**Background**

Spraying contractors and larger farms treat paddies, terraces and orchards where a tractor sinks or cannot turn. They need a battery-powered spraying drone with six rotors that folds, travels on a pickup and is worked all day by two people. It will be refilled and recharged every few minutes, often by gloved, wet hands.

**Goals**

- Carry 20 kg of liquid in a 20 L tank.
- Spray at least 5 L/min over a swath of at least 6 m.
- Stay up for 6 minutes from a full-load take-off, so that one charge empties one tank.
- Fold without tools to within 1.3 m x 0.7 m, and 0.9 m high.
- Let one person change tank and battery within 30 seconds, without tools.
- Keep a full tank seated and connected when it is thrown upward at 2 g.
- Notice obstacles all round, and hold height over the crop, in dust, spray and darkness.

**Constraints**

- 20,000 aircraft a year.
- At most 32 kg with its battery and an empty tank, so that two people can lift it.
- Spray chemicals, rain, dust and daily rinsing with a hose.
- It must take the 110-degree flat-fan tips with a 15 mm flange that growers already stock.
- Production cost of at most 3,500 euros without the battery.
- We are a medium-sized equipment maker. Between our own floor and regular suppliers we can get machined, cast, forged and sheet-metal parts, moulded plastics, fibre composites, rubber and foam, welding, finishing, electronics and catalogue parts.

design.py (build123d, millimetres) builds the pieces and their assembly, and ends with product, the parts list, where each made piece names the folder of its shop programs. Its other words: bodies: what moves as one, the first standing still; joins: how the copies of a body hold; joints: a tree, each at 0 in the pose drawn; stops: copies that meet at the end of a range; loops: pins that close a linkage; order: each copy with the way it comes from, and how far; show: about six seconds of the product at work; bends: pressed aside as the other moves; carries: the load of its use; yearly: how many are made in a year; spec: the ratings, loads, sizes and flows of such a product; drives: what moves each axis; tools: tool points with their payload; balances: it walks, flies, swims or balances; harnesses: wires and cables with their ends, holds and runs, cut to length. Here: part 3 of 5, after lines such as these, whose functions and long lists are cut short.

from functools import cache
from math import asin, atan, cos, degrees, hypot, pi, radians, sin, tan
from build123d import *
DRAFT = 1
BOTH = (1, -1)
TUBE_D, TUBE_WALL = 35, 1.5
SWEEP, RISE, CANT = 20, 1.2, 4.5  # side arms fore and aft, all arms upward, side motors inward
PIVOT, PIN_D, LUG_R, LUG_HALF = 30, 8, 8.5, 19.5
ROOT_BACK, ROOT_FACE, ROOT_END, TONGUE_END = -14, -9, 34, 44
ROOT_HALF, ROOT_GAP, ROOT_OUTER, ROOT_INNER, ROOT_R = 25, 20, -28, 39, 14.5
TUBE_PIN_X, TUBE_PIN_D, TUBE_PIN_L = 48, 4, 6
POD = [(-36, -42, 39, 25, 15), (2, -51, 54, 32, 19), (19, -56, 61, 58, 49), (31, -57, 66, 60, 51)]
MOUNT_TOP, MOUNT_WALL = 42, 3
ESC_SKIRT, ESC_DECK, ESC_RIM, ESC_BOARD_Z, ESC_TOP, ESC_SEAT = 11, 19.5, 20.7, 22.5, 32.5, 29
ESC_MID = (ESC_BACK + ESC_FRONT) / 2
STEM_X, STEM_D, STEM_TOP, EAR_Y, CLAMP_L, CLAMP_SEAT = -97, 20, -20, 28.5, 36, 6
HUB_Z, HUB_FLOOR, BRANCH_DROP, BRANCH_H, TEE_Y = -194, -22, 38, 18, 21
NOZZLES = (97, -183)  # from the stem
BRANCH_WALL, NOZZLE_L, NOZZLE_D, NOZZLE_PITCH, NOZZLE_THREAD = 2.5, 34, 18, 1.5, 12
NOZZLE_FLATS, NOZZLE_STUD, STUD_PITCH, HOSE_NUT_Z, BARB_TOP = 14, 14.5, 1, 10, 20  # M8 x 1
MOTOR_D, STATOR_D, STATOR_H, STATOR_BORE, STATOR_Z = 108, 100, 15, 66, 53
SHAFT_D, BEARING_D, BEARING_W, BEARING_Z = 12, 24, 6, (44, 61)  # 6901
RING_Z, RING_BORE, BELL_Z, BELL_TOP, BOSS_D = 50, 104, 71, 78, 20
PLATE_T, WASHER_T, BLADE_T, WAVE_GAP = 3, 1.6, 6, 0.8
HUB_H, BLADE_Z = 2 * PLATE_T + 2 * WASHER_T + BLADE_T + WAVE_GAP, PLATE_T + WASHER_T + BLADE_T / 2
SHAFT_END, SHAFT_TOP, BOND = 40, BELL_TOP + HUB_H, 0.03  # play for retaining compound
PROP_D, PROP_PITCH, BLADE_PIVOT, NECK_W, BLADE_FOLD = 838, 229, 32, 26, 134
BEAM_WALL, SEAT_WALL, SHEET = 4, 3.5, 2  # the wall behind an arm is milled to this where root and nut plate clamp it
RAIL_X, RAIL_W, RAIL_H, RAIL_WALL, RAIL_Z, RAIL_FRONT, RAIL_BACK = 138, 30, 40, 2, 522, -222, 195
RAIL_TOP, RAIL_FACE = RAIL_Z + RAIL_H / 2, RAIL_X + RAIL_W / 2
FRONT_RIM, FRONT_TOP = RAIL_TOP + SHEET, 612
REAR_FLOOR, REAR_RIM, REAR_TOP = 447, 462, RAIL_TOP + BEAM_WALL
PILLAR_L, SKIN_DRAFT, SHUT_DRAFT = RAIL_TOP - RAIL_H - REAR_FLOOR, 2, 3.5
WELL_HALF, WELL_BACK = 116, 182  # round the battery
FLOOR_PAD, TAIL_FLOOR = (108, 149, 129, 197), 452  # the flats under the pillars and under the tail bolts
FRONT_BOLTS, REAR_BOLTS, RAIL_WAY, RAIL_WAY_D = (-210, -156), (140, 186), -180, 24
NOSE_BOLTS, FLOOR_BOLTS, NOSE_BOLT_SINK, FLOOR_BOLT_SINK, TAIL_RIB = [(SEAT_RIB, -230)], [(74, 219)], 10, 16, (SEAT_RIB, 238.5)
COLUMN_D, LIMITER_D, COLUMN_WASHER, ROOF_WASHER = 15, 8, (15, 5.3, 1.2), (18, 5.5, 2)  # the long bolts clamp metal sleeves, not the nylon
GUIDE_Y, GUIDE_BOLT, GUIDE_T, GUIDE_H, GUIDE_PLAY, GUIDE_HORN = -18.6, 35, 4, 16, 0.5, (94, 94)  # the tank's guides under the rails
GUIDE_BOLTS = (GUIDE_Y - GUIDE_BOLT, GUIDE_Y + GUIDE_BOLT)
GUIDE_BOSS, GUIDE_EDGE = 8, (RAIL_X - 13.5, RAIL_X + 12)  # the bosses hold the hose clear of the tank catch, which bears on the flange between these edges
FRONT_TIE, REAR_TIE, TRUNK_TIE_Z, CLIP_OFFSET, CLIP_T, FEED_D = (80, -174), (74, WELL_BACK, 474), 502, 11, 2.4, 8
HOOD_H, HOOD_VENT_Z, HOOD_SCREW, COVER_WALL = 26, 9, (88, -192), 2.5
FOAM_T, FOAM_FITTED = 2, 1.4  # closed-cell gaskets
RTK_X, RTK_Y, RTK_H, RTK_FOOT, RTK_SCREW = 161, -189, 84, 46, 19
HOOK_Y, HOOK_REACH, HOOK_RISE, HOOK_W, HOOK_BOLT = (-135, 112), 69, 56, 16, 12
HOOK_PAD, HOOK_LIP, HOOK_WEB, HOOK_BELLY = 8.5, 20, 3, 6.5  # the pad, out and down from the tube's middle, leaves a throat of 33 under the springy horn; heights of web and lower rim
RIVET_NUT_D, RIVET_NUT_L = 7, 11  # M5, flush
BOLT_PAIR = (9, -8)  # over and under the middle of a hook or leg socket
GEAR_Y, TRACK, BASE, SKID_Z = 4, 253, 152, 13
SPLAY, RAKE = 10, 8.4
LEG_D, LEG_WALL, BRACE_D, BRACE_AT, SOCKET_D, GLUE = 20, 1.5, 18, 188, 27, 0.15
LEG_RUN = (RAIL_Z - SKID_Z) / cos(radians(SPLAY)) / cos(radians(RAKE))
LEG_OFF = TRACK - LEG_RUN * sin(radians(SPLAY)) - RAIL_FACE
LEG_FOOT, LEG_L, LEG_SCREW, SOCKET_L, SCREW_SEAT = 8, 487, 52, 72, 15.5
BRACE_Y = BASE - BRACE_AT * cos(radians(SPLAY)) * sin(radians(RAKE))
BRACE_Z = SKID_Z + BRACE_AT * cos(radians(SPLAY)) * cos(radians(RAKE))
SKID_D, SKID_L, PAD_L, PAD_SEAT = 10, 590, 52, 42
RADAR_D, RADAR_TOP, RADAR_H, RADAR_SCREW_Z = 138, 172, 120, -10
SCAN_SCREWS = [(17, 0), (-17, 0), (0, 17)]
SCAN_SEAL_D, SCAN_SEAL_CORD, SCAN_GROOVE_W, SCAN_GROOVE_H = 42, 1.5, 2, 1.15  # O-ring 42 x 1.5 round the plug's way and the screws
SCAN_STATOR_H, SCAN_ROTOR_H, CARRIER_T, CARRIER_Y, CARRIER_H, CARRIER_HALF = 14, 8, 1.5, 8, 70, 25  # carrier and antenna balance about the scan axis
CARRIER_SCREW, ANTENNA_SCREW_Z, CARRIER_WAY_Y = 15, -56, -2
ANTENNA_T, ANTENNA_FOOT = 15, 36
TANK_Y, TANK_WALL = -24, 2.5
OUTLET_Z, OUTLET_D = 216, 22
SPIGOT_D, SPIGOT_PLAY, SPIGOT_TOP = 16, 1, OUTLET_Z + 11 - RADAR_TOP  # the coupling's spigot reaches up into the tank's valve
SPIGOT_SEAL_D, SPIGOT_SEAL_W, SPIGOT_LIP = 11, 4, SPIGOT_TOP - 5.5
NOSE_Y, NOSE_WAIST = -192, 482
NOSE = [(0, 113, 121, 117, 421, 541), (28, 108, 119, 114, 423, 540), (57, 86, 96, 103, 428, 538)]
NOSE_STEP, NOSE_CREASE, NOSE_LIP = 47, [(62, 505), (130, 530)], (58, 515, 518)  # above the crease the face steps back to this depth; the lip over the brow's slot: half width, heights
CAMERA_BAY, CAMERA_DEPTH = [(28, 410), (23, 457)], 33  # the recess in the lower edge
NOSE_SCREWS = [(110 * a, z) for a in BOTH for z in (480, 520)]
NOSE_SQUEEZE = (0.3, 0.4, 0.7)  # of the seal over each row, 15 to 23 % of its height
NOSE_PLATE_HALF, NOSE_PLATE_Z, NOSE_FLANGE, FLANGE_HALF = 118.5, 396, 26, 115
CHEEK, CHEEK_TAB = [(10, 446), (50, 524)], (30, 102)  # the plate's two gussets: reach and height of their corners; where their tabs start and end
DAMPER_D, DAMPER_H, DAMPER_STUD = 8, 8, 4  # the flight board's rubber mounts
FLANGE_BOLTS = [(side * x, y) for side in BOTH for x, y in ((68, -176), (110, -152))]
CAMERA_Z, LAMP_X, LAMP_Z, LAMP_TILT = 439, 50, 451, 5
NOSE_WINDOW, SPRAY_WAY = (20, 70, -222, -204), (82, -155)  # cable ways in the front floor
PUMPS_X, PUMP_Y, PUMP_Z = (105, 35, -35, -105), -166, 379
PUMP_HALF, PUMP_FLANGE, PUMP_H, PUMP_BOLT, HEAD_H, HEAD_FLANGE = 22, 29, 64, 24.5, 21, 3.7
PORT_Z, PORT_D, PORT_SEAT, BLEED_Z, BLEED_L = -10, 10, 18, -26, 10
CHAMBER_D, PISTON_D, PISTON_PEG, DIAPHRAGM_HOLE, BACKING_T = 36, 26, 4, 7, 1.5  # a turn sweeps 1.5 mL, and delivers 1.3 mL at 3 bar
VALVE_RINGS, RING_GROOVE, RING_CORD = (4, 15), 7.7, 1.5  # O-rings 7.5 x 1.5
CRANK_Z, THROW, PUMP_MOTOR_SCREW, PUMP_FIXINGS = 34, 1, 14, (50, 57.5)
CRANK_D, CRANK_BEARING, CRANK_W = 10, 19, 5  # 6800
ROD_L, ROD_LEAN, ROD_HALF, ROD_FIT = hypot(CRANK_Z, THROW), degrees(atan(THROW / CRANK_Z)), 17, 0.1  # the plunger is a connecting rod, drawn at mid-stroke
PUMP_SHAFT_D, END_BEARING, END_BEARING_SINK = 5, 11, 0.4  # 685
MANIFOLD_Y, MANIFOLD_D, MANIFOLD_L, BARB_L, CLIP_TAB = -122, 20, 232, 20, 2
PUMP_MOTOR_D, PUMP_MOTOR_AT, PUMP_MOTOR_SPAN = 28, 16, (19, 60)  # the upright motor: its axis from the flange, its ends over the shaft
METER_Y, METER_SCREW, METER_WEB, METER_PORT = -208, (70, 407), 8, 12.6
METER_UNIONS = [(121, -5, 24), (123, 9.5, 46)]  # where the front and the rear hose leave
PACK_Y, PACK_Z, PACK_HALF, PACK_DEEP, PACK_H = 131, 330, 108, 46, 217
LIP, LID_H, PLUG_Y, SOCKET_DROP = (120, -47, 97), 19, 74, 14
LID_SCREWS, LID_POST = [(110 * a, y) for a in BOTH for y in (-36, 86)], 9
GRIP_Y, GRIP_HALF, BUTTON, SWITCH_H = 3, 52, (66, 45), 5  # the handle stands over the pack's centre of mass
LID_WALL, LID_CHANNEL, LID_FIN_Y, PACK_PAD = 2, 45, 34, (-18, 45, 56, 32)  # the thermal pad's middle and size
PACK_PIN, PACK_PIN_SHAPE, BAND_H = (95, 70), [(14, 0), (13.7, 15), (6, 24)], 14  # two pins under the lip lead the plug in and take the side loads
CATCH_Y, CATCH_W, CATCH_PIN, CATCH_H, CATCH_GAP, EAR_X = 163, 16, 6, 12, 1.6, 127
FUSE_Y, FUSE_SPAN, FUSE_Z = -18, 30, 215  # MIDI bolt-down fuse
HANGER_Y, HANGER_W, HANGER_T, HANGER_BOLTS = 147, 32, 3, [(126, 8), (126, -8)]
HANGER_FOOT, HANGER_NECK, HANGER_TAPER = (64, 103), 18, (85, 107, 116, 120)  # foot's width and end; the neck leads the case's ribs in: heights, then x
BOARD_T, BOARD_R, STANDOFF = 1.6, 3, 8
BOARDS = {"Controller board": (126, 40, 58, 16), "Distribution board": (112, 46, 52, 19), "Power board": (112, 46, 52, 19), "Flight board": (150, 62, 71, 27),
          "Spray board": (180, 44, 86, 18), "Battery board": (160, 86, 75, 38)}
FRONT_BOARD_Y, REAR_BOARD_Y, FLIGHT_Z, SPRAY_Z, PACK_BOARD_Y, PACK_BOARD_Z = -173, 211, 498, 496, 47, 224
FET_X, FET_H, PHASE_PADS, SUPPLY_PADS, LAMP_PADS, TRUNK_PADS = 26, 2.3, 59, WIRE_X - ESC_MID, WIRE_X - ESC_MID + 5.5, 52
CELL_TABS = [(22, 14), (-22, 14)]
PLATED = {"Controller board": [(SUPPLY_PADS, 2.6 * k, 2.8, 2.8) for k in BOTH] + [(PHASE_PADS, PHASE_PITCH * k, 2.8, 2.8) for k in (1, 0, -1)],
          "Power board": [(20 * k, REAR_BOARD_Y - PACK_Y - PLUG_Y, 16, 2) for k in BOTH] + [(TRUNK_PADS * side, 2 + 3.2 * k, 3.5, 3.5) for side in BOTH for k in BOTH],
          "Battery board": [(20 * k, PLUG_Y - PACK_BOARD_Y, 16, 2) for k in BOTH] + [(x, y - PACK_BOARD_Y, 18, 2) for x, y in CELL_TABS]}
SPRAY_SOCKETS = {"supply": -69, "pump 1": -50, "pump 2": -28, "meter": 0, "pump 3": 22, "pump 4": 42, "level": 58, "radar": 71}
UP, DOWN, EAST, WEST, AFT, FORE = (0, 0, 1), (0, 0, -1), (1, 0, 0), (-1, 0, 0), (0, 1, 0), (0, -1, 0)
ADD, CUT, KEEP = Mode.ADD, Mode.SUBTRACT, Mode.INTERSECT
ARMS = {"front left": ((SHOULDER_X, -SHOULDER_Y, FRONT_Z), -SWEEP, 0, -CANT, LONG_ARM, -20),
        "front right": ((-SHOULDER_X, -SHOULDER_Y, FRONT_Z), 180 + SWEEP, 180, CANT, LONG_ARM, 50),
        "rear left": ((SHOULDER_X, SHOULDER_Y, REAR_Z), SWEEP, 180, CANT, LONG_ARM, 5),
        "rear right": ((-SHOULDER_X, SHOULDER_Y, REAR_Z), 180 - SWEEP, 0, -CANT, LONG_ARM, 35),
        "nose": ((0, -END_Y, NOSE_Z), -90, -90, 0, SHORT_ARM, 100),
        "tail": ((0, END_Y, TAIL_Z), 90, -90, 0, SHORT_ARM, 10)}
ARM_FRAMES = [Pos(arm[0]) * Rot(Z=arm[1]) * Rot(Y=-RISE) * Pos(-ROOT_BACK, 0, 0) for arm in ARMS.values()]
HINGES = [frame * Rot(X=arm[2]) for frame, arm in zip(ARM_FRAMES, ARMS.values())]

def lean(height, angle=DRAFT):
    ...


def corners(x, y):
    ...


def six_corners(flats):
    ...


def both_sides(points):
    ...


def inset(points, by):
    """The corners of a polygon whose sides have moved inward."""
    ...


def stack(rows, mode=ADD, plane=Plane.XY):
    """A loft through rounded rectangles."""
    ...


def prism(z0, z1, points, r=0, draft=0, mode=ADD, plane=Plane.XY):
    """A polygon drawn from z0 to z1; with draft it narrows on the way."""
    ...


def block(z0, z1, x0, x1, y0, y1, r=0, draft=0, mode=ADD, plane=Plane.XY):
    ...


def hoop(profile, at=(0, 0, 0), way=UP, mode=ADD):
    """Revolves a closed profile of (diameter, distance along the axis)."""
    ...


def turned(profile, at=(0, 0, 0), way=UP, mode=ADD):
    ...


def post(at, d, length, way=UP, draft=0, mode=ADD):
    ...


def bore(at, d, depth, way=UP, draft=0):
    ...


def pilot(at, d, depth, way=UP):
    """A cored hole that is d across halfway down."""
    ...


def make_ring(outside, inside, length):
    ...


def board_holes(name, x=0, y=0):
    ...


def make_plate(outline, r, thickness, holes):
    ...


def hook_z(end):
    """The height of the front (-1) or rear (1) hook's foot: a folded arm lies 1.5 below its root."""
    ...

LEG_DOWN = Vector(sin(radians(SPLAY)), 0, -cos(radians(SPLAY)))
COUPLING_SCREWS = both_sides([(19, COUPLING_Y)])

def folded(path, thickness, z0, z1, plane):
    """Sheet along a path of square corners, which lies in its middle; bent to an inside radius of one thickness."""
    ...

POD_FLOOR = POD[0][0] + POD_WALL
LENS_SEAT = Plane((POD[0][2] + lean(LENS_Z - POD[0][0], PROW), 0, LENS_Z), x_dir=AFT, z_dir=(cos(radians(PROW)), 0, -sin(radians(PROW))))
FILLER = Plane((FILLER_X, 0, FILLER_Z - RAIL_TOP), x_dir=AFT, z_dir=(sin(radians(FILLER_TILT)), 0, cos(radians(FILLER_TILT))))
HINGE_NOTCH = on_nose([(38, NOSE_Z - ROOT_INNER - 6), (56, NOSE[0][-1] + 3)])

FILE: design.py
def make_nose_seal():
    """Shuts the gap between the cover and the front floor, and the cover's notch"""
    floor, half = RAIL_TOP - NOSE_WAIST, NOSE_WINDOW[1] + 6
    with BuildPart() as seal:
        prism(-half, half, [(floor, 0), *[(top - NOSE_WAIST - squeeze, depth) for (depth, *_, top), squeeze in zip(NOSE, NOSE_SQUEEZE)], (floor, NOSE[-1][0])], plane=Plane.YZ)
        block(0, NOSE_STEP - 4, 4 - half, half - 4, 0, floor, mode=CUT)
        prism(NOSE_STEP - 4, NOSE_STEP, inset(HINGE_NOTCH, -0.4))
        block(0, NOSE_STEP, -half, half, 0, floor, mode=KEEP)
    return seal.part


NOSE_PLATE_HOLES = [(3.4, NOSE_SCREWS), (3.4, [(x, PUMP_Z + z) for x in PUMPS_X for z in PUMP_FIXINGS]), (4.5, both_sides([METER_SCREW])),
                    (4.2, board_holes("Flight board", 0, FLIGHT_Z) + board_holes("Spray board", 0, SPRAY_Z))]


def make_nose_plate():
    (toe, low), (reach, knee) = CHEEK
    with BuildPart() as plate:
        folded([(SHEET / 2, NOSE_PLATE_Z - RAIL_TOP), (SHEET / 2, -SHEET / 2), (NOSE_FLANGE, -SHEET / 2)], SHEET, -FLANGE_HALF, FLANGE_HALF, Plane.YZ)
        block(NOSE_PLATE_Z - RAIL_TOP, -2 * SHEET, -NOSE_PLATE_HALF, NOSE_PLATE_HALF, 0, SHEET)
        for side in BOTH:
            x = side * (NOSE_PLATE_HALF + 1.5 * SHEET)
            folded([(side * FLANGE_HALF, SHEET / 2), (x, SHEET / 2), (x, toe)], SHEET, low - RAIL_TOP, -4 * SHEET, Plane.XY)
            prism(x - SHEET / 2, x + SHEET / 2, [(toe, low - RAIL_TOP), (reach, knee - RAIL_TOP), (reach, -4 * SHEET), (toe, -4 * SHEET)], plane=Plane.YZ)
            folded([(x, -4 * SHEET), (x, -SHEET / 2), (side * CHEEK_TAB[1], -SHEET / 2)], SHEET, -reach, -CHEEK_TAB[0], Plane.XZ)
        for d, places in NOSE_PLATE_HOLES:
            for x, z in places:
                bore((x, 0, z - RAIL_TOP), d, SHEET, AFT)
        for x, y in FLANGE_BOLTS:
            bore((x, y - NOSE_Y, 0), 4.5, SHEET, DOWN)
    return plate.part


SPRAY_ROW, SPRAY_COVER_H = -12, 17  # the line of the spray board's sockets


def make_spray_cover():
    long, wide = (size / 2 + 4 for size in BOARDS["Spray board"][:2])
    board_top = STANDOFF - SHEET + BOARD_T
    with BuildPart() as cover:
        block(0, SPRAY_COVER_H, -long, long, -wide, wide, 5, 2)
        block(0, SPRAY_COVER_H - 2, 2 - long, long - 2, 2 - wide, wide - 2, 3, 2, CUT)
        for x, y in board_holes("Spray board"):
            post((x, y, SPRAY_COVER_H - 1), 7, SPRAY_COVER_H - 1 - board_top, DOWN, DRAFT)
            pilot((x, y, 0), 3.5, SPRAY_COVER_H)
        block(SPRAY_COVER_H, board_top + FOAM_FITTED, -81.5, 81.5, SPRAY_ROW - 9, SPRAY_ROW + 9, 4, DRAFT)  # this well parts the sockets from the rest of the board
        block(SPRAY_COVER_H, board_top, -79.5, 79.5, SPRAY_ROW - 7, SPRAY_ROW + 7, 2, DRAFT, CUT)
    return cover.part


SOCKET_SEAL = both_sides([(81.5, SPRAY_ROW - 9.5), (81.5, SPRAY_ROW + 9.5)])
SOCKET_SIZES = {"supply": (8.2, 6), "meter": (4.5, 3.3), "level": (3.8, 3.3), "radar": (6.1, 3)}  # half length and width; the pumps' are alike
SOCKET_WINDOWS = [(x - a, x + a, SPRAY_ROW - b, SPRAY_ROW + b) for name, x in SPRAY_SOCKETS.items() for a, b in [SOCKET_SIZES.get(name, (5.1, 3))]]


def make_socket_seal():
    with BuildPart() as seal:
        prism(0, FOAM_T, SOCKET_SEAL, 4)
        for window in SOCKET_WINDOWS:
            block(0, FOAM_T, *window, 1, mode=CUT)
    return seal.part


# ---------------------------------------------------------------- Diaphragm pump

PUMP_BOLTS = corners(PUMP_BOLT, PUMP_BOLT)
PUMP_MOTOR_SCREWS = [(side * PUMP_MOTOR_SCREW, CRANK_Z + side * PUMP_MOTOR_SCREW) for side in BOTH]
PUMP_PAD = [(-12, 24), (12, 24), (12, PUMP_H), (-12, PUMP_H)]  # spaces the pump off its plate and shuts in the end bearing
RIM_T, RIM = 2.8, 1.15  # the diaphragm's rim: its free thickness, and half of it as clamped
CASE_Z = RIM + BACKING_T
BACKING = both_sides([(PUMP_FLANGE, -PUMP_FLANGE), (PUMP_FLANGE, PUMP_FLANGE)])
BACKING_HOLES = [(CHAMBER_D, [(0, 0)]), (3.4, PUMP_BOLTS)]


def make_pump_case(machined=True):
    with BuildPart() as case:
        block(CASE_Z, CASE_Z + 5, -PUMP_FLANGE, PUMP_FLANGE, -PUMP_FLANGE, PUMP_FLANGE, 5, 2)
        stack([(CASE_Z, -PUMP_HALF - 1, PUMP_HALF + 1, -PUMP_HALF, PUMP_HALF, 4), (PUMP_H, 0.5 - PUMP_HALF, PUMP_HALF - 0.5, -PUMP_HALF, PUMP_HALF, 4)])
        for y in (-10, 0, 10):
            block(CASE_Z + 4, PUMP_H - 6, -PUMP_FLANGE + 1, PUMP_FLANGE - 1, y - 1.8, y + 1.8, draft=DRAFT)  # cooling ribs
        with BuildPart(mode=CUT):
            block(CASE_Z, PUMP_H - 3, -20, 20, -18.5, 18.5, 6, DRAFT)
            for a, b in corners(1, 1):
                stack([(12, *sorted((a * 15, a * 22)), *sorted((b * 3.4, b * 5.5))), (PUMP_H, *sorted((a * 14, a * 22)), *sorted((b * 2.8, b * 6.3)))], CUT)  # the plunger's guides
        bore((0, PUMP_HALF, CRANK_Z), CRANK_BEARING + 5, 6, FORE, 2)
        if machined:
            for x, y in PUMP_BOLTS:
                bore((x, y, CASE_Z), 3, 5)
            for x, z in PUMP_MOTOR_SCREWS:
                bore((x, PUMP_HALF, z), 3, 8, FORE)
            for z in PUMP_FIXINGS:
                bore((0, -PUMP_HALF, z), 3, 8, AFT)
            bore((0, -PUMP_HALF, CRANK_Z), END_BEARING + BOND, 8, AFT)
    return case.part


def make_backing_plate():
    """Carries the diaphragm outside its flexing ring"""
    return make_plate(BACKING, 5, BACKING_T, BACKING_HOLES)


def pump_chamber(mode=ADD):
    """Follows the piston closely, so that a stroke clears it of air."""
    turned([(CHAMBER_D, -RIM), (CHAMBER_D - 1, -2.2), (PISTON_D + 2, -4.5), (11, -4.5), (10.6, PORT_Z - 3), (3.9, PORT_Z - 3.5), (3.6, BLEED_Z)], mode=mode)


def make_pump_head(drilled=True):
    under = -RIM - HEAD_FLANGE
    with BuildPart() as head:
        block(-RIM, -HEAD_H, -PUMP_HALF, PUMP_HALF, -PUMP_HALF, PUMP_HALF, 14, DRAFT)
        for y in (-8, 8):
            block(under + 1, 1 - HEAD_H, 1 - PUMP_FLANGE, PUMP_FLANGE - 1, y - 1.4, y + 1.4, draft=DRAFT)
        block(-HEAD_H, under, 2.6 - PUMP_HALF, PUMP_HALF - 2.6, 2.6 - PUMP_HALF, PUMP_HALF - 2.6, 11.4, DRAFT, CUT)
        block(-RIM, under, -PUMP_FLANGE, PUMP_FLANGE, -PUMP_FLANGE, PUMP_FLANGE, 5, 2)
        fillet(head.edges(Select.NEW).filter_by_position(Axis.Z, under - 0.01, under + 0.01), 0.7)
        prism(-PORT_SEAT, PORT_SEAT, both_sides([(4.7, under), (4.5, PORT_Z - 4.5)]), [0, 4, 4, 0], plane=Plane.XZ)
        with BuildPart():
            prism(1 - PUMP_FLANGE, PUMP_FLANGE - 1, both_sides([(7.5, under), (7.2, PORT_Z - 7.3)]), [0, 6.5, 6.5, 0], plane=Plane.XZ)
            block(-HEAD_H, under, -10, 10, 2 - PORT_SEAT, PORT_SEAT - 2, draft=DRAFT, mode=CUT)
        turned([(CHAMBER_D + 2, under), (PISTON_D + 5, -6.8), (15.4, -6.8), (15, PORT_Z - 5), (11, PORT_Z - 6), (10.6, BLEED_Z)])
        pump_chamber(CUT)
        for side in BOTH:  # valve seats
            turned([(4.8, 4), (5.1, PORT_SEAT), (PORT_D, PORT_SEAT), (PORT_D + 0.2, PUMP_FLANGE - 2), (PORT_D + 1, PUMP_FLANGE - 1)], (0, 0, PORT_Z), (0, side, 0), CUT)
        for x, y in PUMP_BOLTS:
            bore((x, y, -RIM), 3.4, HEAD_FLANGE, DOWN)
        if drilled:
            turned([(5, BLEED_Z), (5, BLEED_Z + BLEED_L + 1.5), (4.2, BLEED_Z + BLEED_L + 1.5), (4.2, PORT_Z)], mode=CUT)
    return head.part


def make_diaphragm():
    """Clamped at rim and middle, and drawn at mid-stroke; its thin ring flexes 1 mm each way"""
    with BuildPart() as diaphragm:
        block(-RIM_T / 2, RIM_T / 2, 0.5 - PUMP_FLANGE, PUMP_FLANGE - 0.5, 0.5 - PUMP_FLANGE, PUMP_FLANGE - 0.5, 5)
        for side in BOTH:
            turned([(PISTON_D, 1), (PISTON_D + 1, 0.6), (CHAMBER_D - 1, 0.6), (CHAMBER_D, RIM_T / 2)], way=(0, 0, side), mode=CUT)  # the thin ring that flexes
            hoop([(8, 1), (9, 1.3), (12, 1.3), (13, 1)], way=(0, 0, side))  # the bead that foot and piston squeeze
        hoop([(DIAPHRAGM_HOLE, 1), (PISTON_D, 1), (PISTON_D - 1, 1.45)])  # follows the plunger's foot
        with Locations(*PUMP_BOLTS):
            Hole(3.4 / 2)
        Hole(DIAPHRAGM_HOLE / 2)
    return diaphragm.part


def make_piston():
    """Welded over the plunger's peg, down to its shoulder; it clamps and seals the diaphragm's middle"""
    with BuildPart() as piston:
        turned([(7.8, -5.6), (8.2, -3), (PISTON_D - 0.6, -3), (PISTON_D, -1)])
        bore((0, 0, -1), PISTON_PEG, 3, DOWN)
    return piston.part


def make_plunger():
    """A connecting rod: the crank bearing is pressed into its eye, and its foot backs the diaphragm, which guides it"""
    with BuildPart() as plunger:
        prism(-CRANK_W / 2, CRANK_W / 2, both_sides([(6, 2), (6, 12), (ROD_HALF, 18), (ROD_HALF, CRANK_Z + 16)]), 1, plane=Plane.XZ)
        turned([(PISTON_PEG, -3.8), (PISTON_PEG, -1), (DIAPHRAGM_HOLE, -1), (DIAPHRAGM_HOLE, 1), (PISTON_D, 1.5), (PISTON_D, 2.8), (2, 3.1)])
        for a, b in corners(1, 1):
            stack([(0, *sorted((a * 3, a * 5.8)), 2.5, 11), (b * 11, *sorted((a * 3.4, a * 5.4)), 2.5, 3.4)], plane=Plane.XZ)  # gussets
        block(-3, 3, -2.8, 2.8, 3.15, 14, 1, mode=CUT, plane=Plane.XZ)
        bore((0, -CRANK_W / 2, ROD_L), CRANK_BEARING - ROD_FIT, CRANK_W, AFT)
    return plunger.part


def d_shaft(z0, z1, d, mode=ADD):
    with BuildSketch(Plane.XY.offset(z0)) as section:
        Circle(d / 2)
        with Locations((d - 0.5, 0)):
            Rectangle(d, d, mode=CUT)
    extrude(section.sketch, z1 - z0, mode=mode)


def make_eccentric():
    with BuildPart() as eccentric:
        post((THROW, 0, -CRANK_W / 2 - 1), CRANK_D - BOND, CRANK_W + 2)
        d_shaft(-5, 5, PUMP_SHAFT_D + BOND, CUT)
    return eccentric.part


def make_pump_pad():
    return make_plate(PUMP_PAD, 3, SHEET, [(3.4, [(0, z) for z in PUMP_FIXINGS])])


def make_manifold():
    with BuildPart() as manifold:
        post((-MANIFOLD_L / 2, 0, 0), MANIFOLD_D, MANIFOLD_L, EAST)
        bore((-MANIFOLD_L / 2, 0, 0), MANIFOLD_D - 6, MANIFOLD_L, EAST)
        for x in PUMPS_X:
            bore((x, 0, 0), PORT_D, MANIFOLD_D, FORE)
        bore((0, 0, 0), PORT_D + 0.1, MANIFOLD_D, DOWN)
    return manifold.part


CLIP_HOLE = (0, PUMP_Y + PUMP_BOLT - MANIFOLD_Y, -RIM - HEAD_FLANGE - PORT_Z)


def make_manifold_clip(drilled=True):
    """Keeps the manifold's valves in their seats, under a screw of a pump's head"""
    x, y, z = CLIP_HOLE
    with BuildPart() as clip:
        post((-4, 0, 0), MANIFOLD_D + 4.6, 8, EAST, DRAFT)
        block(-4, 4, y - 4, 0, z - CLIP_TAB, z, plane=Plane.YZ)
        pilot((-4, 0, 0), MANIFOLD_D + 0.3, 8, EAST)
        if drilled:
            bore(CLIP_HOLE, 3.4, CLIP_TAB, DOWN)
    return clip.part


# ---------------------------------------------------------------- Battery

PACK_BOSSES = [hole for hole in board_holes("Battery board", 0, PACK_BOARD_Y) if hole[1] > PACK_DEEP]
LID_Z = PACK_H + COVER_WALL
CATCH_UNDER = PACK_Z + LID_Z + 0.5 - REAR_TOP
HANGER_X, HANGER_H = PACK_HALF + 1 + HANGER_T / 2, REAR_FLOOR - SHEET - PACK_Z
HANGER = [(88, -HANGER_T / 2), (HANGER_X, -HANGER_T / 2), (HANGER_X, HANGER_H - HANGER_T / 2), (133, HANGER_H - HANGER_T / 2)]


def make_battery_case():
    with BuildPart() as case:
        block(PACK_H, 0, -PACK_HALF, PACK_HALF, -PACK_DEEP, PACK_DEEP, 8, 0.6)
        block(LID_Z, PACK_H, -LIP[0], *LIP, 6, 2)
        block(LID_Z, PACK_H, -EAR_X, EAR_X, CATCH_Y - PACK_Y - 16, CATCH_Y - PACK_Y + 16, 4, 2)  # ears under the catches
        for y in (-30, *[HANGER_Y - PACK_Y + side * (HANGER_W / 2 + 1.5) for side in BOTH]):  # ramped ribs, 0.3 clear of the well; two straddle the hanger
            rows = [(16, PACK_HALF - 2.5, 0.6), *[(z, WELL_HALF - 0.3 + lean(PACK_Z + z - REAR_RIM, RISE), half) for z, half in ((50, 0.95), (PACK_H, 2.45))]]
            stack([(z, -x, x, y - half, y + half) for z, x, half in rows])
            fillet([edge for edge in case.edges(Select.NEW) if edge.length > PACK_H / 2], 1)
        for x, y in both_sides([PACK_PIN]):
            turned(PACK_PIN_SHAPE, (x, y, PACK_H), DOWN)
            turned([(9, -COVER_WALL), (8.6, 14.5), (2.6, 21.5)], (x, y, PACK_H), DOWN, CUT)
        block(LID_Z, COVER_WALL, COVER_WALL - PACK_HALF, PACK_HALF - COVER_WALL, COVER_WALL - PACK_DEEP, PACK_DEEP - COVER_WALL, 5.5, 0.6, CUT)
        fillet(case.edges().filter_by_position(Axis.Z, COVER_WALL - 0.01, COVER_WALL + 0.01), COVER_WALL / 2)
        block(LID_Z, PACK_H, -31, 31, PLUG_Y - 7, PLUG_Y + 7, 2, 2, CUT)
        for x, y in PACK_BOSSES:
            post((x, y, LID_Z), 6.5, PACK_BOARD_Z - LID_Z, draft=DRAFT)
            pilot((x, y, PACK_BOARD_Z), 2.3, PACK_BOARD_Z - PACK_H, DOWN)
        for x, y in LID_SCREWS:
            post((x, y, LID_Z), 6.5, LID_POST, draft=DRAFT)
            pilot((x, y, LID_Z + LID_POST), 2.3, LID_POST, DOWN)
    return case.part


def make_battery_band():
    """The bumper round the case's foot."""
    half, deep, r = (size - lean(PACK_H, 0.6) for size in (PACK_HALF, PACK_DEEP, 8))
    with BuildPart() as band:
        for rows, mode in (([(0, 0.9), (4, 2.1), (BAND_H, 2.3)], ADD), ([(0, 0.05), (BAND_H, 0.2)], CUT)):
            stack([(z + 0.5, -half - by, half + by, -deep - by, deep + by, r + by) for z, by in rows], mode)
    return band.part


PACK_GASKET = both_sides([(LIP[0], y) for y in LIP[1:]])
PACK_GASKET_HOLES = [(7, [post_at for post_at in LID_SCREWS + PACK_BOSSES if post_at[1] > PACK_DEEP])]
PACK_GASKET_WINDOWS = [(5 - LIP[0], LIP[0] - 5, COVER_WALL - PACK_DEEP, PACK_DEEP - COVER_WALL), (-29.7, 29.7, PLUG_Y - 5.7, PLUG_Y + 5.7)]  # over the cells, and tight round the plug


def make_battery_gasket():
    """Sticks to case and lid, so that it seals where the lip is far from a screw"""
    with BuildPart() as gasket:
        add(make_plate(PACK_GASKET, 6, FOAM_T, PACK_GASKET_HOLES))
        for window in PACK_GASKET_WINDOWS:
            block(0, FOAM_T, *window, 2, mode=CUT)
    return gasket.part


CHANNEL_FLOOR = PACK_BOARD_Z + BOARD_T + FET_H + 1.6 + LID_WALL - LID_Z


def lid_body(wall=0):
    """A channel under the handle gives the fingers room; its floor squeezes the thermal pad onto the transistors."""
    half, y0, y1 = LIP
    block(FOAM_FITTED, LID_H - wall, wall - half, half - wall, y0 + wall, y1 - wall, 6 - wall, 4)
    block(LID_H, CHANNEL_FLOOR - wall, -LID_CHANNEL - wall, LID_CHANNEL + wall, y0 - 5, y1 + 5, draft=4, mode=CUT)


def make_battery_lid():
    with BuildPart() as lid:
        lid_body()
        for x in range(-36, 37, 9):
            block(CHANNEL_FLOOR, LID_H, x - 1.4, x + 1.4, LID_FIN_Y, LIP[2] - 1.5, draft=4)  # cooling fins
        with BuildPart(mode=CUT):
            lid_body(LID_WALL)
            for x, y in LID_SCREWS:
                bore((x, y, LID_H), 10.4, LID_H - LID_POST, DOWN, 2)
        for x, y in LID_SCREWS:
            turned([(3.3, 0), (3.3, LID_POST + LID_WALL), (6.2, LID_POST + LID_WALL), (6.8, LID_H)], (x, y, 0), mode=CUT)
        for side in BOTH:
            bore((side * GRIP_HALF, GRIP_Y, LID_H), 4.5, LID_WALL, DOWN)
        bore((*BUTTON, LID_H), 10, LID_WALL, DOWN)
    return lid.part


def make_battery_handle():
    with BuildPart() as handle:
        block(18, 27, -GRIP_HALF - 10, GRIP_HALF + 10, -10, 10, 8, 5)
        block(18, 24.5, -GRIP_HALF - 7.5, GRIP_HALF + 7.5, -7.5, 7.5, 5.5, 5, CUT)
        for side in BOTH:
            post((side * GRIP_HALF, 0, 25), 9.4, 25, DOWN, 0.6)
            pilot((side * GRIP_HALF, 0, 0), 3.2, 24)
    return handle.part


def make_battery_catch():
    """A balanced turn-button over the battery's ear; a quarter turn frees it"""
    reach, half, seat = RAIL_X - LIP[0] - 1, CATCH_W / 2, CATCH_H - BEAM_WALL - CATCH_GAP
    with BuildPart() as catch:
        post((0, 0, CATCH_UNDER), 13, CATCH_UNDER, DOWN, DRAFT)
        block(CATCH_UNDER, seat + 5.5, -reach, reach, -half, half, half - 0.5, 2)
        block(seat + 5.5, seat, 2.2 - reach, reach - 2.2, 1.6 - half, half - 1.6, half - 2, 2, CUT)
        pilot((0, 0, seat), CATCH_PIN + 0.3, seat, DOWN)
    return catch.part


def make_battery_hanger():
    with BuildPart() as hanger:
        folded(HANGER, HANGER_T, -HANGER_W / 2, HANGER_W / 2, Plane.XZ)
        block(0, -HANGER_T, HANGER[0][0], HANGER_FOOT[1], -HANGER_FOOT[0] / 2, HANGER_FOOT[0] / 2)
        low, high, near, far = HANGER_TAPER
        for side in BOTH:
            edge, neck = side * HANGER_W / 2, side * HANGER_NECK / 2
            prism(PACK_HALF, near, [(edge, low), (neck, high), (neck, HANGER_H), (edge, HANGER_H)], mode=CUT, plane=Plane.YZ)
            prism(high, HANGER_H, [(near, neck), (far, edge), (near, edge)], mode=CUT)
        for x, y in HANGER_BOLTS:
            bore((x, y, HANGER_H), 4.5, HANGER_T, DOWN)
    return hanger.part


# ---------------------------------------------------------------- Circuit boards, bare

def board(name):
    long, wide = BOARDS[name][:2]
    with BuildPart() as blank:
        block(0, BOARD_T, -long / 2, long / 2, -wide / 2, wide / 2, BOARD_R)
        with Locations(*board_holes(name)):
            Hole(3.2 / 2)
        for x, y, length, width in PLATED.get(name, ()):
            with BuildSketch(), Locations((x, y)):
                SlotOverall(length, width)
            extrude(amount=BOARD_T, mode=CUT)
    return blank.part


def make_controller_board():
    return board("Controller board")


def make_distribution_board():
    return board("Distribution board")


def make_power_board():
    return board("Power board")


def make_flight_board():
    return board("Flight board")


def make_spray_board():
    return board("Spray board")


def make_battery_board():
    return board("Battery board")


# ---------------------------------------------------------------- Bought parts

HEADS = {"ISO4762": {3: (5.5, 3, 2.5), 4: (7, 4, 3), 5: (8.5, 5, 4)}, "ISO7380": {3: (5.7, 1.65, 2), 4: (7.6, 2.2, 2.5), 5: (9.5, 2.75, 3), 6: (10.5, 3.3, 4)},
         "TAPPING": {2.9: (5.5, 2.4, 2), 4.2: (8, 3.5, 3)}}  # across, high, key
NUTS = {"ISO10511": {4: (7, 3.2, 5), 5: (8, 4.7, 6.2), 6: (10, 5.2, 7)}}  # flats, hexagon's height, height


def hexagon(z0, z1, flats, mode=ADD):
    prism(z0, z1, six_corners(flats), mode=mode)


def make_nut(d, flats, body, height):
    with BuildPart() as nut:
        hexagon(0, body, flats)
        turned([(flats - 0.5, 0), (flats - 1, height)])
        Hole(d / 2)
    return nut.part


def make_fastener(name):
    kind, size = name.split()
    d, *length = (float(number) for number in size.lstrip("M").split("x"))
    if kind in NUTS:
        return make_nut(d, *NUTS[kind][d])
    if kind == "STANDOFF":
        return make_ring(4.2, d, *length)
    across, high, key = HEADS[kind][d]
    tip = [(0.2 * d, -length[0]), (d, 0.8 * d - length[0])] if kind == "TAPPING" else [(0.77 * d, -length[0]), (d, 0.12 * d - length[0])]
    crown = [(across, 0.9 * high), (0.9 * across, high)] if kind == "ISO4762" else [(across, 0.25 * high), (0.85 * across, 0.65 * high), (0.55 * across, high)]
    with BuildPart() as screw:
        turned([*tip, (d, 0), (across, 0), *crown])
        hexagon(0.45 * high, high, key, CUT)
    return screw.part


def make_shoulder_screw(d, shoulder, thread_d, thread, across, head):  # ISO 7379
    with BuildPart() as screw:
        turned([(thread_d - 1.2, -thread), (thread_d, 0.6 - thread), (thread_d, 0), (d - 0.5, 0), (d, 0.25), (d, shoulder), (across, shoulder), (across, shoulder + head - 0.5), (across - 1, shoulder + head)])
        hexagon(shoulder + head - 3, shoulder + head, d / 2, CUT)
    return screw.part


def make_round(outside, inside=None):
    with BuildPart() as part:
        turned(outside)
        if inside:
            turned(inside, mode=CUT)
    return part.part


def make_circlip(outside, inside, thickness):
    with BuildPart() as clip:
        add(make_ring(outside, inside, thickness))
        block(0, thickness, 0, outside, -1.2, 1.2, mode=CUT)
    return clip.part


def make_stator():  # 36 slots
    with BuildPart() as stator:
        add(make_ring(STATOR_D, STATOR_BORE + 0.06, STATOR_H))
        with BuildSketch(Plane.XY.offset(-3)):
            with PolarLocations(44, 36):
                Rectangle(9, 6)
        extrude(amount=STATOR_H + 6)
    return stator.part


def make_magnet_ring():  # 42 poles
    with BuildPart() as ring:
        add(make_ring(MOTOR_D, RING_BORE, BELL_Z - RING_Z))
        with BuildSketch(Plane.XY.offset(STATOR_Z - RING_Z)):
            with PolarLocations(STATOR_D / 2 + 1.5, 42):
                Rectangle(2, 6)
        extrude(amount=STATOR_H)
    return ring.part


def make_slab(long, wide, high, r=0):
    with BuildPart() as slab:
        block(0, high, -long / 2, long / 2, -wide / 2, wide / 2, r)
    return slab.part


def make_rail_plug():
    with BuildPart() as plug:
        block(0, 5, -RAIL_W / 2, RAIL_W / 2, -RAIL_H / 2, RAIL_H / 2, 4, 15)
        block(0, -8, RAIL_WALL - RAIL_W / 2, RAIL_W / 2 - RAIL_WALL, RAIL_WALL - RAIL_H / 2, RAIL_H / 2 - RAIL_WALL, 2)
        block(2, -8, -11, 11, -16, 16, mode=CUT)
    return plug.part


def make_rail_bushing():
    d, grip = RAIL_WAY_D, SHEET + RAIL_WALL
    return make_round([(d - 1, -grip - 3), (d + 1.5, -grip), (d, -grip), (d, 0), (d + 4, 0), (d + 3, 1.5)], [(d - 2.5, -grip - 3), (d - 4, -grip), (d - 4, 0), (d - 2, 1.5)])


def make_pillar():
    with BuildPart() as pillar:
        hexagon(0, PILLAR_L, 8)
        post((0, 0, PILLAR_L), 5, 10)
        bore((0, 0, 0), 5, 15)
    return pillar.part


def make_hose_clip():
    with BuildPart() as clip:
        post((CLIP_OFFSET, -5, -FEED_D / 2 - 1.2), FEED_D + 2.2, 10, AFT)
        block(0, -CLIP_T, -5.5, CLIP_OFFSET, -5, 5)
        bore((CLIP_OFFSET, -5, -FEED_D / 2 - 1.2), FEED_D - 0.1, 10, AFT)
        Hole(5.3 / 2)
    return clip.part


def union(at, way, flats, length):
    """A hose stub whose nut squeezes the hose onto its cone."""
    post(at, flats - 3, length, way)
    prism(2, length, six_corners(flats), plane=Plane(at, z_dir=way))


def make_hose_nut():
    height = BARB_TOP - HOSE_NUT_Z
    with BuildPart() as nut:
        hexagon(0, height, 10)
        turned([(8, 0), (8, 6.5), (6.9, 6.5), (6.9, 8), (6.2, 9), (6.2, height)], mode=CUT)
    return nut.part

def make_hose_tee():
    with BuildPart() as tee:
        turned([(4, -7), (5.8, -4), (4.9, -4), (4.9, 0), (10, 0), (10, 25)])
        union((0, 0, 24), UP, 12, 12)
        for side in BOTH:
            post((0, 0, 18), 9, 7, (side, 0, 0))
            union((side * 6, 0, 18), (side, 0, 0), 10, 11)
        block(-7, 4, -6, 6, -0.8, 0.8, mode=CUT)
        bore((0, 0, 16), 3.5, 20)
        bore((-17, 0, 18), 2.6, 34, EAST)
    return tee.part


def make_camera():
    with BuildPart() as camera:
        block(0, 16, -20, 20, -6, 15, 4, 8)
        turned([(30, 0), (26, 20), (18, 21), (18, 25), (14, 25), (12, 23)], (0, -3, 0))
        for side in BOTH:
            bore((side * 14, 0, 0), 3, 7)
    return camera.part


def make_headlamp():
    with BuildPart() as lamp:
        block(0, -7, -19, 19, -8, 8, 2)
        block(0, 2, -15.9, 15.9, -4.9, 4.9, 3)
    return lamp.part


def make_pump_motor():
    """The motor stands upright on its right-angle gearbox."""
    d, (foot, top) = PUMP_MOTOR_D, PUMP_MOTOR_SPAN
    with BuildPart() as motor:
        block(0, 3, -18, 18, -18, 18, 4)
        turned([(23.5, -2), (23.5, 0), (d, 0), (d, 27), (d - 4, 29)])
        turned([(d - 7, 0), (d - 7, foot), (d, foot), (d, top - 2), (d - 4, top)], (0, 0, PUMP_MOTOR_AT), AFT)
        bore((0, 0, -2), 5.1, 28.5)
        for side in BOTH:
            bore((-side * PUMP_MOTOR_SCREW, side * PUMP_MOTOR_SCREW, 0), 3.4, 3)
    return motor.part


def make_pump_shaft():
    with BuildPart() as shaft:
        d_shaft(1 - PUMP_HALF, CRANK_W / 2 + 1, PUMP_SHAFT_D)
        post((0, 0, CRANK_W / 2 + 1), PUMP_SHAFT_D, 42)
    return shaft.part


def make_check_valve():
    with BuildPart() as valve:
        add(make_ring(PORT_D - 0.2, 5, 20))
        for z in VALVE_RINGS:
            hoop([(RING_GROOVE, z - 1), (PORT_D, z - 1), (PORT_D, z + 1), (RING_GROOVE, z + 1)], mode=CUT)
    return valve.part


def make_o_ring(inside, cord):
    with BuildPart() as ring:
        Torus((inside + cord) / 2, cord / 2)
    return ring.part


def make_flow_meter():
    """Four upright measuring tubes, each with its solenoid valve, on a web behind them; two hose unions at each end."""
    back, port = NOSE_Y - METER_Y, PUMP_Z + PORT_Z
    with BuildPart() as meter:
        block(24, 45, -PUMPS_X[0], PUMPS_X[0], back - METER_WEB, back, 2)
        for x in PUMPS_X:
            valve = x + (22 if x in PUMPS_X[1::2] else -22)
            turned([(18, -11), (22, -9), (22, 48), (19, 50)], (x, 0, 0))
            post((x, 0, 0), PORT_D + 5, METER_PORT, AFT)
            turned([(13, -6), (17, -4), (17, 44)], (valve, 1, 0))
        for side in BOTH:
            outer, inner, way = side * PUMPS_X[0], side * PUMPS_X[1], (side, 0, 0)
            front, rear = (Vector(side * x, y, z) for x, y, z in METER_UNIONS)
            for mouth, d, foot in ((front, 15, -4), (rear, 12.6, 20)):
                turned([(d - 3, foot), (d, foot + 2), (d, mouth.Z - 12)], (mouth.X, mouth.Y, 0))
                union(mouth - Vector(0, 0, 12), UP, 12, 12)
            post((outer - side * 4, 11, 29), 8, 21, way)
            for start, d, length, along in [((outer, 0, -2), 4, 10, UP), ((outer, 0, 5), 3.6, 17, (front.X - outer, front.Y, 0)), (front, 4.6, 22, DOWN),
                                            ((inner, 0, -2), 4, 34, UP), ((inner, 0, 29), 3.8, 13, AFT), ((inner, 11, 29), 3.6, abs(rear.X - inner), way), (rear, 4.6, 20, DOWN)]:
                bore(start, d, length, along)
        for x in PUMPS_X:
            turned([(3.6, 0), (3.6, 4), (PORT_D, 4), (PORT_D, METER_PORT - 1.2), (PORT_D + 1, METER_PORT)], (x, 0, 0), AFT, CUT)
        for x, z in both_sides([METER_SCREW]):
            bore((x, 0, z - port), 4.5, back, AFT)
    return meter.part


def spigot_seal(mode=ADD):
    low, high = SPIGOT_LIP - SPIGOT_SEAL_W / 2, SPIGOT_LIP + SPIGOT_SEAL_W / 2
    hoop([(SPIGOT_SEAL_D, low), (SPIGOT_D, low), (SPIGOT_D + 2 * SPIGOT_PLAY + 1, SPIGOT_LIP), (SPIGOT_D, high), (SPIGOT_SEAL_D, high)], mode=mode)


def make_coupling_seal():
    with BuildPart() as seal:
        spigot_seal()
    return seal.part


def make_tank_valve():
    """A socket with a wide mouth, sunk into the tank"""
    seat = SPIGOT_D + 2 * SPIGOT_PLAY
    return make_round([(34, -3), (34, 0), (OUTLET_D, 0), (OUTLET_D, 16), (19, 24)], [(26, -3), (seat, 0.5), (seat, 13), (10, 13), (10, 24)])


def make_tank_coupling():
    """Its spigot has play all round in the tank's valve, which the lip seal follows"""
    with BuildPart() as coupling:
        turned([(28, COVER_WALL), (28, 36.5), (SPIGOT_D, 36.5), (SPIGOT_D, SPIGOT_TOP - 3), (SPIGOT_D - 3, SPIGOT_TOP)])
        spigot_seal(CUT)
        block(11, 14, -23, 23, -5, 5, 4)
        post((0, 0, 14), 9, 26, FORE)
        turned([(12, 9), (12, 33), (7, 36.5), (7, SPIGOT_TOP)], mode=CUT)
        bore((0, 0, 14), 7, 26, FORE)
        for x, y in COUPLING_SCREWS:
            bore((x, 0, 11), 3.3, 3)
    return coupling.part


def make_scan_stator():
    with BuildPart() as stator:
        post((0, 0, 0), 50, SCAN_STATOR_H, DOWN)
        bore((0, 0, -3), 12.1, SCAN_STATOR_H, DOWN)
        for x, y in SCAN_SCREWS:
            bore((x, y, 0), 4, 9, DOWN)
    return stator.part


def make_scan_rotor():
    with BuildPart() as rotor:
        turned([(48, 0), (48, SCAN_ROTOR_H - 0.5), (12, SCAN_ROTOR_H - 0.5), (12, SCAN_ROTOR_H + SCAN_STATOR_H - 3.1)])
        for side in BOTH:
            bore((side * CARRIER_SCREW, 0, 0), 3, 6)
    return rotor.part


def make_radar_antenna():
    with BuildPart() as antenna:
        block(-CARRIER_Y, ANTENNA_T - CARRIER_Y, -48, 48, -84, -26, 6, plane=Plane.XZ)
        with BuildSketch(Plane.XZ.offset(ANTENNA_T - CARRIER_Y)):
            with Locations((0, -55)), GridLocations(11, 12, 8, 4):
                Rectangle(6, 7)
        extrude(amount=0.4)
        block(-90, -84, -30, 30, CARRIER_Y - ANTENNA_FOOT, CARRIER_Y, 3)  # this array looks down, and gives the height over the crop
        with BuildSketch(Plane.XY.offset(-90)):
            with Locations((0, CARRIER_Y - ANTENNA_FOOT / 2)), GridLocations(11, 12, 4, 2):
                Rectangle(6, 7)
        extrude(amount=-0.4)
        for side in BOTH:
            bore((side * CARRIER_SCREW, CARRIER_Y, ANTENNA_SCREW_Z), 3, 6, FORE)
    return antenna.part


CELL_POSTS = [hole for hole in board_holes("Battery board", 0, PACK_BOARD_Y) if hole not in PACK_BOSSES]
FUSE_POSTS = both_sides([(FUSE_SPAN / 2, FUSE_Y)])  # the ends of cells 7 and 8


def make_cell_stack():
    with BuildPart() as cells:
        block(COVER_WALL, 208, -100, 100, -37, 37)
        with BuildSketch(Plane.XY.offset(COVER_WALL)):
            with GridLocations(14.6, 0, 14, 1):
                Rectangle(13.6, 80)
        extrude(amount=198)
        for x, y in CELL_POSTS:
            post((x, y, 208), 6.5, PACK_BOARD_Z - 208)
            bore((x, y, PACK_BOARD_Z), 3, 7, DOWN)
        for x, y in CELL_TABS:
            block(208, PACK_BOARD_Z, x - 9, x + 9, y - 2, y + 2)
        for x, y in FUSE_POSTS:
            post((x, y, 208), 11, FUSE_Z - 208)
            bore((x, y, FUSE_Z), 5, 9, DOWN)
    return cells.part


def make_fuse():
    with BuildPart() as fuse:
        block(0, 1, -20.5, 20.5, -6, 6, 2)
        block(-2, 6, -8, 8, -6, 6, 1)
        for side in BOTH:
            bore((side * FUSE_SPAN / 2, 0, 0), 5.5, 1)
    return fuse.part


def make_power_button():
    stem = PACK_BOARD_Z + BOARD_T + SWITCH_H + 0.2 - LID_Z - LID_H
    return make_round([(6, stem), (6, -4), (9.5, -4), (11.4, -LID_WALL), (10, -LID_WALL), (10, 0), (14, 0), (12, 1.5)])


def make_battery_socket():
    with BuildPart() as body:
        block(-SOCKET_DROP, BEAM_WALL, -34, 34, -10, 10, 2)
        block(-7, 0, -48, 48, -7, 7, 5)
        block(-10, BEAM_WALL, -30.6, 30.6, -6.6, 6.6, 2, mode=CUT)
        block(BEAM_WALL, BEAM_WALL - 2, -32, 32, -8, 8, 3.9, 44, CUT)
        for side in BOTH:
            bore((side * 42, 0, 0), 4, 7, DOWN)
    return body.part


# ---------------------------------------------------------------- Where the copies stand

def aim(at, way=UP, across=None):
    return Plane(at, x_dir=across, z_dir=way).location


def each(frames, *places):
    return [frame * place for frame in frames for place in places]


def spots(points, z, way=UP):
    return [aim((x, y, z), way) for x, y in points]


def leg_frame(end, side, along):
    """On a leg's axis: x points outward and level, z leans with the leg's rake."""
    return Pos(side * TRACK, GEAR_Y + end * BASE, SKID_Z) * Rot(X=end * RAKE) * Rot(Z=90 - 90 * side) * Pos(LEG_DOWN * -along)


def point(frame, *at):
    return [round(v, 3) for v in (frame * Pos(*at)).position]


def heading(frame, way):
    return [round(v, 6) for v in (frame * Pos(way)).position - frame.position]


HERE = Location()
TIPS = [frame * Pos(reach, 0, 0) * Rot(X=cant) for frame, (*_, cant, reach, phase) in zip(ARM_FRAMES, ARMS.values())]
ROTORS = [tip * Rot(Z=arm[-1] - arm[1]) for tip, arm in zip(TIPS, ARMS.values())]
PIVOTS = each(ROTORS, *[Rot(Z=angle) * Pos(BLADE_PIVOT, 0, BELL_TOP) for angle in (0, 180)])
CCW, CW = (0, 1, 5), (2, 3, 4)  # the arms whose rotors turn each way, seen from above
BRANCHES = each(TIPS[:4], Pos(STEM_X, 0, HUB_Z))
JETS = each(BRANCHES, *[Pos(x, 0, -BRANCH_DROP - BRANCH_WALL) for x in NOZZLES])
OUTWARD = [1 if arm[3] > 0 else -1 for arm in ARMS.values()]  # the side of each arm that its hose runs on
LEGS = [(end, side) for end in (-1, 1) for side in BOTH]
FEET = [aim(leg_frame(*leg, 0).position, heading(leg_frame(*leg, 0), -LEG_DOWN)) for leg in LEGS]
FEET = [aim(foot.position, up := Vector(heading(foot, UP)), Vector(0, end, 0) - up * (end * up.Y)) for foot, (end, side) in zip(FEET, LEGS)]
LEG_SOCKETS = [leg_frame(*leg, LEG_RUN) * Pos(-LEG_OFF, 0, 0) for leg in LEGS]
HOOKS = [aim((side * RAIL_FACE, HOOK_Y[end > 0], hook_z(end)), (0, -side * end, 0), (side, 0, 0)) * Pos(0, 0, -HOOK_BOLT) for end, side in LEGS]
RADAR = Pos(0, GEAR_Y, RADAR_TOP)
SCANNER = RADAR * Pos(0, 0, -COVER_WALL - SCAN_STATOR_H - SCAN_ROTOR_H)
TANK_SEAT = Pos(0, TANK_Y, RAIL_TOP)
NECK = TANK_SEAT * FILLER.location
NOSE_SEAT = aim((0, NOSE_Y, NOSE_WAIST), FORE, EAST)
NOSE_FACE = NOSE_SEAT * Pos(0, -NOSE_WAIST, NOSE[-1][0])
CAMERA = NOSE_SEAT * Pos(0, CAMERA_Z - NOSE_WAIST, CAMERA_DEPTH)
PUMPS = [Pos(x, PUMP_Y, PUMP_Z) for x in PUMPS_X]
CRANKS = each(PUMPS, aim((0, 0, CRANK_Z), AFT, WEST))
CRANK_PINS, RODS = each(CRANKS, Pos(THROW, 0, 0)), each(PUMPS, Rot(Y=-ROD_LEAN))
INLET, OUTLET = (aim((0, side * PORT_SEAT, PORT_Z), (0, side, 0)) for side in BOTH)
HEAD_SCREWS = [(x + a, PUMP_Y + b) for x in PUMPS_X for a, b in PUMP_BOLTS]
CLIPPED = both_sides([(PUMPS_X[0] - PUMP_BOLT, PUMP_Y + PUMP_BOLT)])
MANIFOLD = Pos(0, MANIFOLD_Y, PUMP_Z + PORT_Z)
METER = Pos(0, METER_Y, PUMP_Z + PORT_Z)
PACK = Pos(0, PACK_Y, PACK_Z)
SOCKET = Pos(0, PACK_Y + PLUG_Y, RAIL_TOP)
FRONT_HUB, REAR_HUB = Pos(0, FRONT_BOARD_Y, RAIL_TOP + STANDOFF), Pos(0, REAR_BOARD_Y, RAIL_TOP - SOCKET_DROP) * Rot(X=180)
FLIGHT = aim((0, NOSE_Y + SHEET - DAMPER_STUD - DAMPER_H, FLIGHT_Z), FORE, EAST)
SPRAY = aim((0, NOSE_Y + STANDOFF, SPRAY_Z), AFT, WEST)
BOARD_SEATS = [frame * Pos(hole) for frame, name in zip([FRONT_HUB, FLIGHT, SPRAY], ["Distribution board", "Flight board", "Spray board"]) for hole in board_holes(name)]
HANGERS = [Pos(0, HANGER_Y, PACK_Z) * Rot(Z=angle) for angle in (0, 180)]
FRONT_RAIL_BOLTS, REAR_RAIL_BOLTS, GUIDE_RAIL_BOLTS = (both_sides([(RAIL_X, y) for y in row]) for row in (FRONT_BOLTS, REAR_BOLTS, GUIDE_BOLTS))
COLUMN_TOPS = spots(FRONT_RAIL_BOLTS, FRONT_TOP) + spots(both_sides(NOSE_BOLTS), FRONT_TOP - NOSE_BOLT_SINK) + spots(both_sides(FLOOR_BOLTS), REAR_TOP - FLOOR_BOLT_SINK)
COLUMN_BOLTS = each(COLUMN_TOPS, Pos(0, 0, COLUMN_WASHER[2]))
GUIDES = [Pos(0, GUIDE_Y, RAIL_TOP - RAIL_H) * Rot(Z=angle) for angle in (0, 180)]
GUIDE_SEAT = RAIL_TOP - RAIL_H - GUIDE_T - GUIDE_BOSS
CATCHES = [Pos(side * RAIL_X, CATCH_Y, RAIL_TOP) for side in BOTH] + each(GUIDES, aim((RAIL_X, 0, 0), DOWN))  # the battery's two pins, then the tank's
SIDE_SEATS = each(LEG_SOCKETS + each(HOOKS, Pos(0, 0, HOOK_BOLT) * Rot(X=-90)), *[aim((0, 0, up), EAST) for up in BOLT_PAIR])

AT = {
    "Rivet nut": each(SIDE_SEATS + spots(FRONT_RAIL_BOLTS + REAR_RAIL_BOLTS, RAIL_TOP) + spots(REAR_RAIL_BOLTS + GUIDE_RAIL_BOLTS, RAIL_TOP - RAIL_H, DOWN) + CATCHES, Pos(0, 0, -RIVET_NUT_L)),
    "Front beam": [Pos(0, 0, FRONT_RIM)], "Rear beam": [Pos(0, 0, REAR_RIM)], "Front floor": [Pos(0, 0, FRONT_RIM)], "Rear floor": [Pos(0, 0, REAR_RIM)],
    "Side rail": [Pos(side * RAIL_X, 0, RAIL_Z) for side in BOTH], "Rail plug": [aim((side * RAIL_X, RAIL_FRONT, RAIL_Z), FORE, EAST) for side in BOTH],
    "Hood": [Pos(0, 0, FRONT_TOP)], "Hood gasket": [Pos(0, 0, FRONT_TOP)], "Antenna cap": [Pos(side * RTK_X, RTK_Y, FRONT_TOP) * Rot(Z=-side * SWEEP) for side in BOTH],
    "RTK antenna": spots(both_sides([(RTK_X, RTK_Y)]), FRONT_TOP), "Radio antenna": each(TIPS[:2], aim((0, 0, POD[0][0]), DOWN)),
    "Antenna nut": each(TIPS[:2], Pos(0, 0, POD_FLOOR)) + spots(both_sides([(RTK_X, RTK_Y)]), FRONT_TOP - BEAM_WALL, DOWN),
    "Grommet": spots([SPRAY_WAY], RAIL_TOP), "Pillar": spots(REAR_RAIL_BOLTS, REAR_FLOOR),
    "Rail bushing": spots(both_sides([(RAIL_X, RAIL_WAY)]), FRONT_RIM), "Column washer": COLUMN_TOPS, "Roof washer": spots(REAR_RAIL_BOLTS, REAR_TOP),
    "Frame sleeve": spots(FRONT_RAIL_BOLTS, FRONT_RIM), "Nose sleeve": spots(both_sides(NOSE_BOLTS), FRONT_RIM), "Tail sleeve": spots(both_sides(FLOOR_BOLTS), TAIL_FLOOR),
    "Tank guide": GUIDES, "Tank catch": each(GUIDES, Pos(RAIL_X, 0, -GUIDE_T)),
    "Hose clip": [aim((side * RAIL_X, GUIDE_BOLTS[0], GUIDE_SEAT), UP, (side, 0, 0)) for side in BOTH],
    "Arm hook": HOOKS, "Hook pad": each(HOOKS, aim((HOOK_REACH + HOOK_PAD, HOOK_RISE - HOOK_LIP - 0.2, HOOK_W / 2), FORE)),
    "Leg": [leg_frame(*leg, LEG_FOOT) * Rot(Y=-SPLAY) for leg in LEGS], "Leg socket": LEG_SOCKETS, "Brace tee": [leg_frame(*leg, BRACE_AT) for leg in LEGS], "Foot tee": FEET,
    "Brace": [Pos(0, GEAR_Y + end * BRACE_Y, BRACE_Z) for end in (-1, 1)], "Skid": [aim((side * TRACK, GEAR_Y, SKID_Z), AFT) for side in BOTH],
    "Skid pad": [aim((side * TRACK, GEAR_Y + end * (SKID_L / 2 - PAD_SEAT), SKID_Z), (0, end, 0), EAST) for end, side in LEGS],
    "Radar bracket": [RADAR], "Radar base": [RADAR], "Radome": [RADAR * Pos(0, 0, -4)], "Radome seal": [RADAR * Pos(0, 0, -4.15)],
    "Scan seal": [RADAR * Pos(0, 0, SCAN_GROOVE_H / 2 - COVER_WALL)],
    "Scan stator": [RADAR * Pos(0, 0, -COVER_WALL)], "Scan rotor": [SCANNER], "Antenna carrier": [SCANNER], "Radar antenna": [SCANNER],
    "Hinge root": HINGES, "Nut plate": each(HINGES, aim((ROOT_BACK - SEAT_WALL, 0, 0), WEST, AFT)), "Tube pin": each(HINGES, aim((TUBE_PIN_X, TUBE_WALL - TUBE_D / 2, 0), FORE)),
    "Side knuckle": HINGES[:4], "End knuckle": HINGES[4:],
    "Hinge bush": each(HINGES, *[aim((0, PIVOT, side * (LUG_HALF + 0.4)), (0, 0, side)) for side in BOTH]),
    "Hinge pin": [hinge * Pos(0, PIVOT, 0) * Rot(X=180 * (arm[2] == 180)) * Pos(0, 0, -ROOT_HALF) for hinge, arm in zip(HINGES, ARMS.values())],
    "Lock sleeve": each(HINGES, aim((0, 0, 0), EAST, AFT)), "Long tube": TIPS[:4], "Short tube": TIPS[4:],
    "Motor mount": TIPS, "Mount cap": TIPS, "Pod": TIPS, "Lens": each(TIPS, LENS_SEAT.location), "Pod lamp": each(TIPS, LENS_SEAT.location * Pos(0, -1, -4.05)),
    "Controller tray": TIPS, "Controller lid": TIPS, "Controller gasket": TIPS,
    "Controller board": each(TIPS, Pos(ESC_MID, 0, ESC_BOARD_Z)), "Thermal pad": each(TIPS, Pos(ESC_MID + FET_X, 0, ESC_BOARD_Z + BOARD_T + FET_H)),
    "Stem clamp": each(TIPS[:4], Pos(STEM_X, 0, 0)), "Plain clamp": each(TIPS[4:], Pos(STEM_X, 0, 0)),
    "Motor base": each(TIPS, Pos(0, 0, MOUNT_TOP)), "Stator": each(TIPS, Pos(0, 0, STATOR_Z)), "Magnet ring": each(ROTORS, Pos(0, 0, RING_Z)),
    "Motor bell": each(ROTORS, Pos(0, 0, BELL_Z)), "Motor shaft": each(ROTORS, Pos(0, 0, SHAFT_END)),
    "Bearing outer ring": each(TIPS, *[Pos(0, 0, z) for z in BEARING_Z]), "Bearing inner ring": each(ROTORS, *[Pos(0, 0, z) for z in BEARING_Z]),
    "Bearing spacer": each(TIPS, Pos(0, 0, BEARING_Z[0] + BEARING_W)), "Bore circlip": each(TIPS, Pos(0, 0, BEARING_Z[1] + BEARING_W)), "Shaft circlip": each(ROTORS, Pos(0, 0, BEARING_Z[0] - 1.05)),
    "Hub plate": each(ROTORS, Pos(0, 0, BELL_TOP), Pos(0, 0, SHAFT_TOP - PLATE_T)), "Blade sleeve": each(PIVOTS, Pos(0, 0, PLATE_T)),
    "Blade washer": each(PIVOTS, Pos(0, 0, PLATE_T), Pos(0, 0, BLADE_Z + BLADE_T / 2)), "Blade spring": each(PIVOTS, Pos(0, 0, HUB_H - PLATE_T - WAVE_GAP)),
    "CCW blade": [PIVOTS[2 * arm + k] * Pos(0, 0, BLADE_Z) for arm in CCW for k in (0, 1)], "CW blade": [PIVOTS[2 * arm + k] * Pos(0, 0, BLADE_Z) for arm in CW for k in (0, 1)],
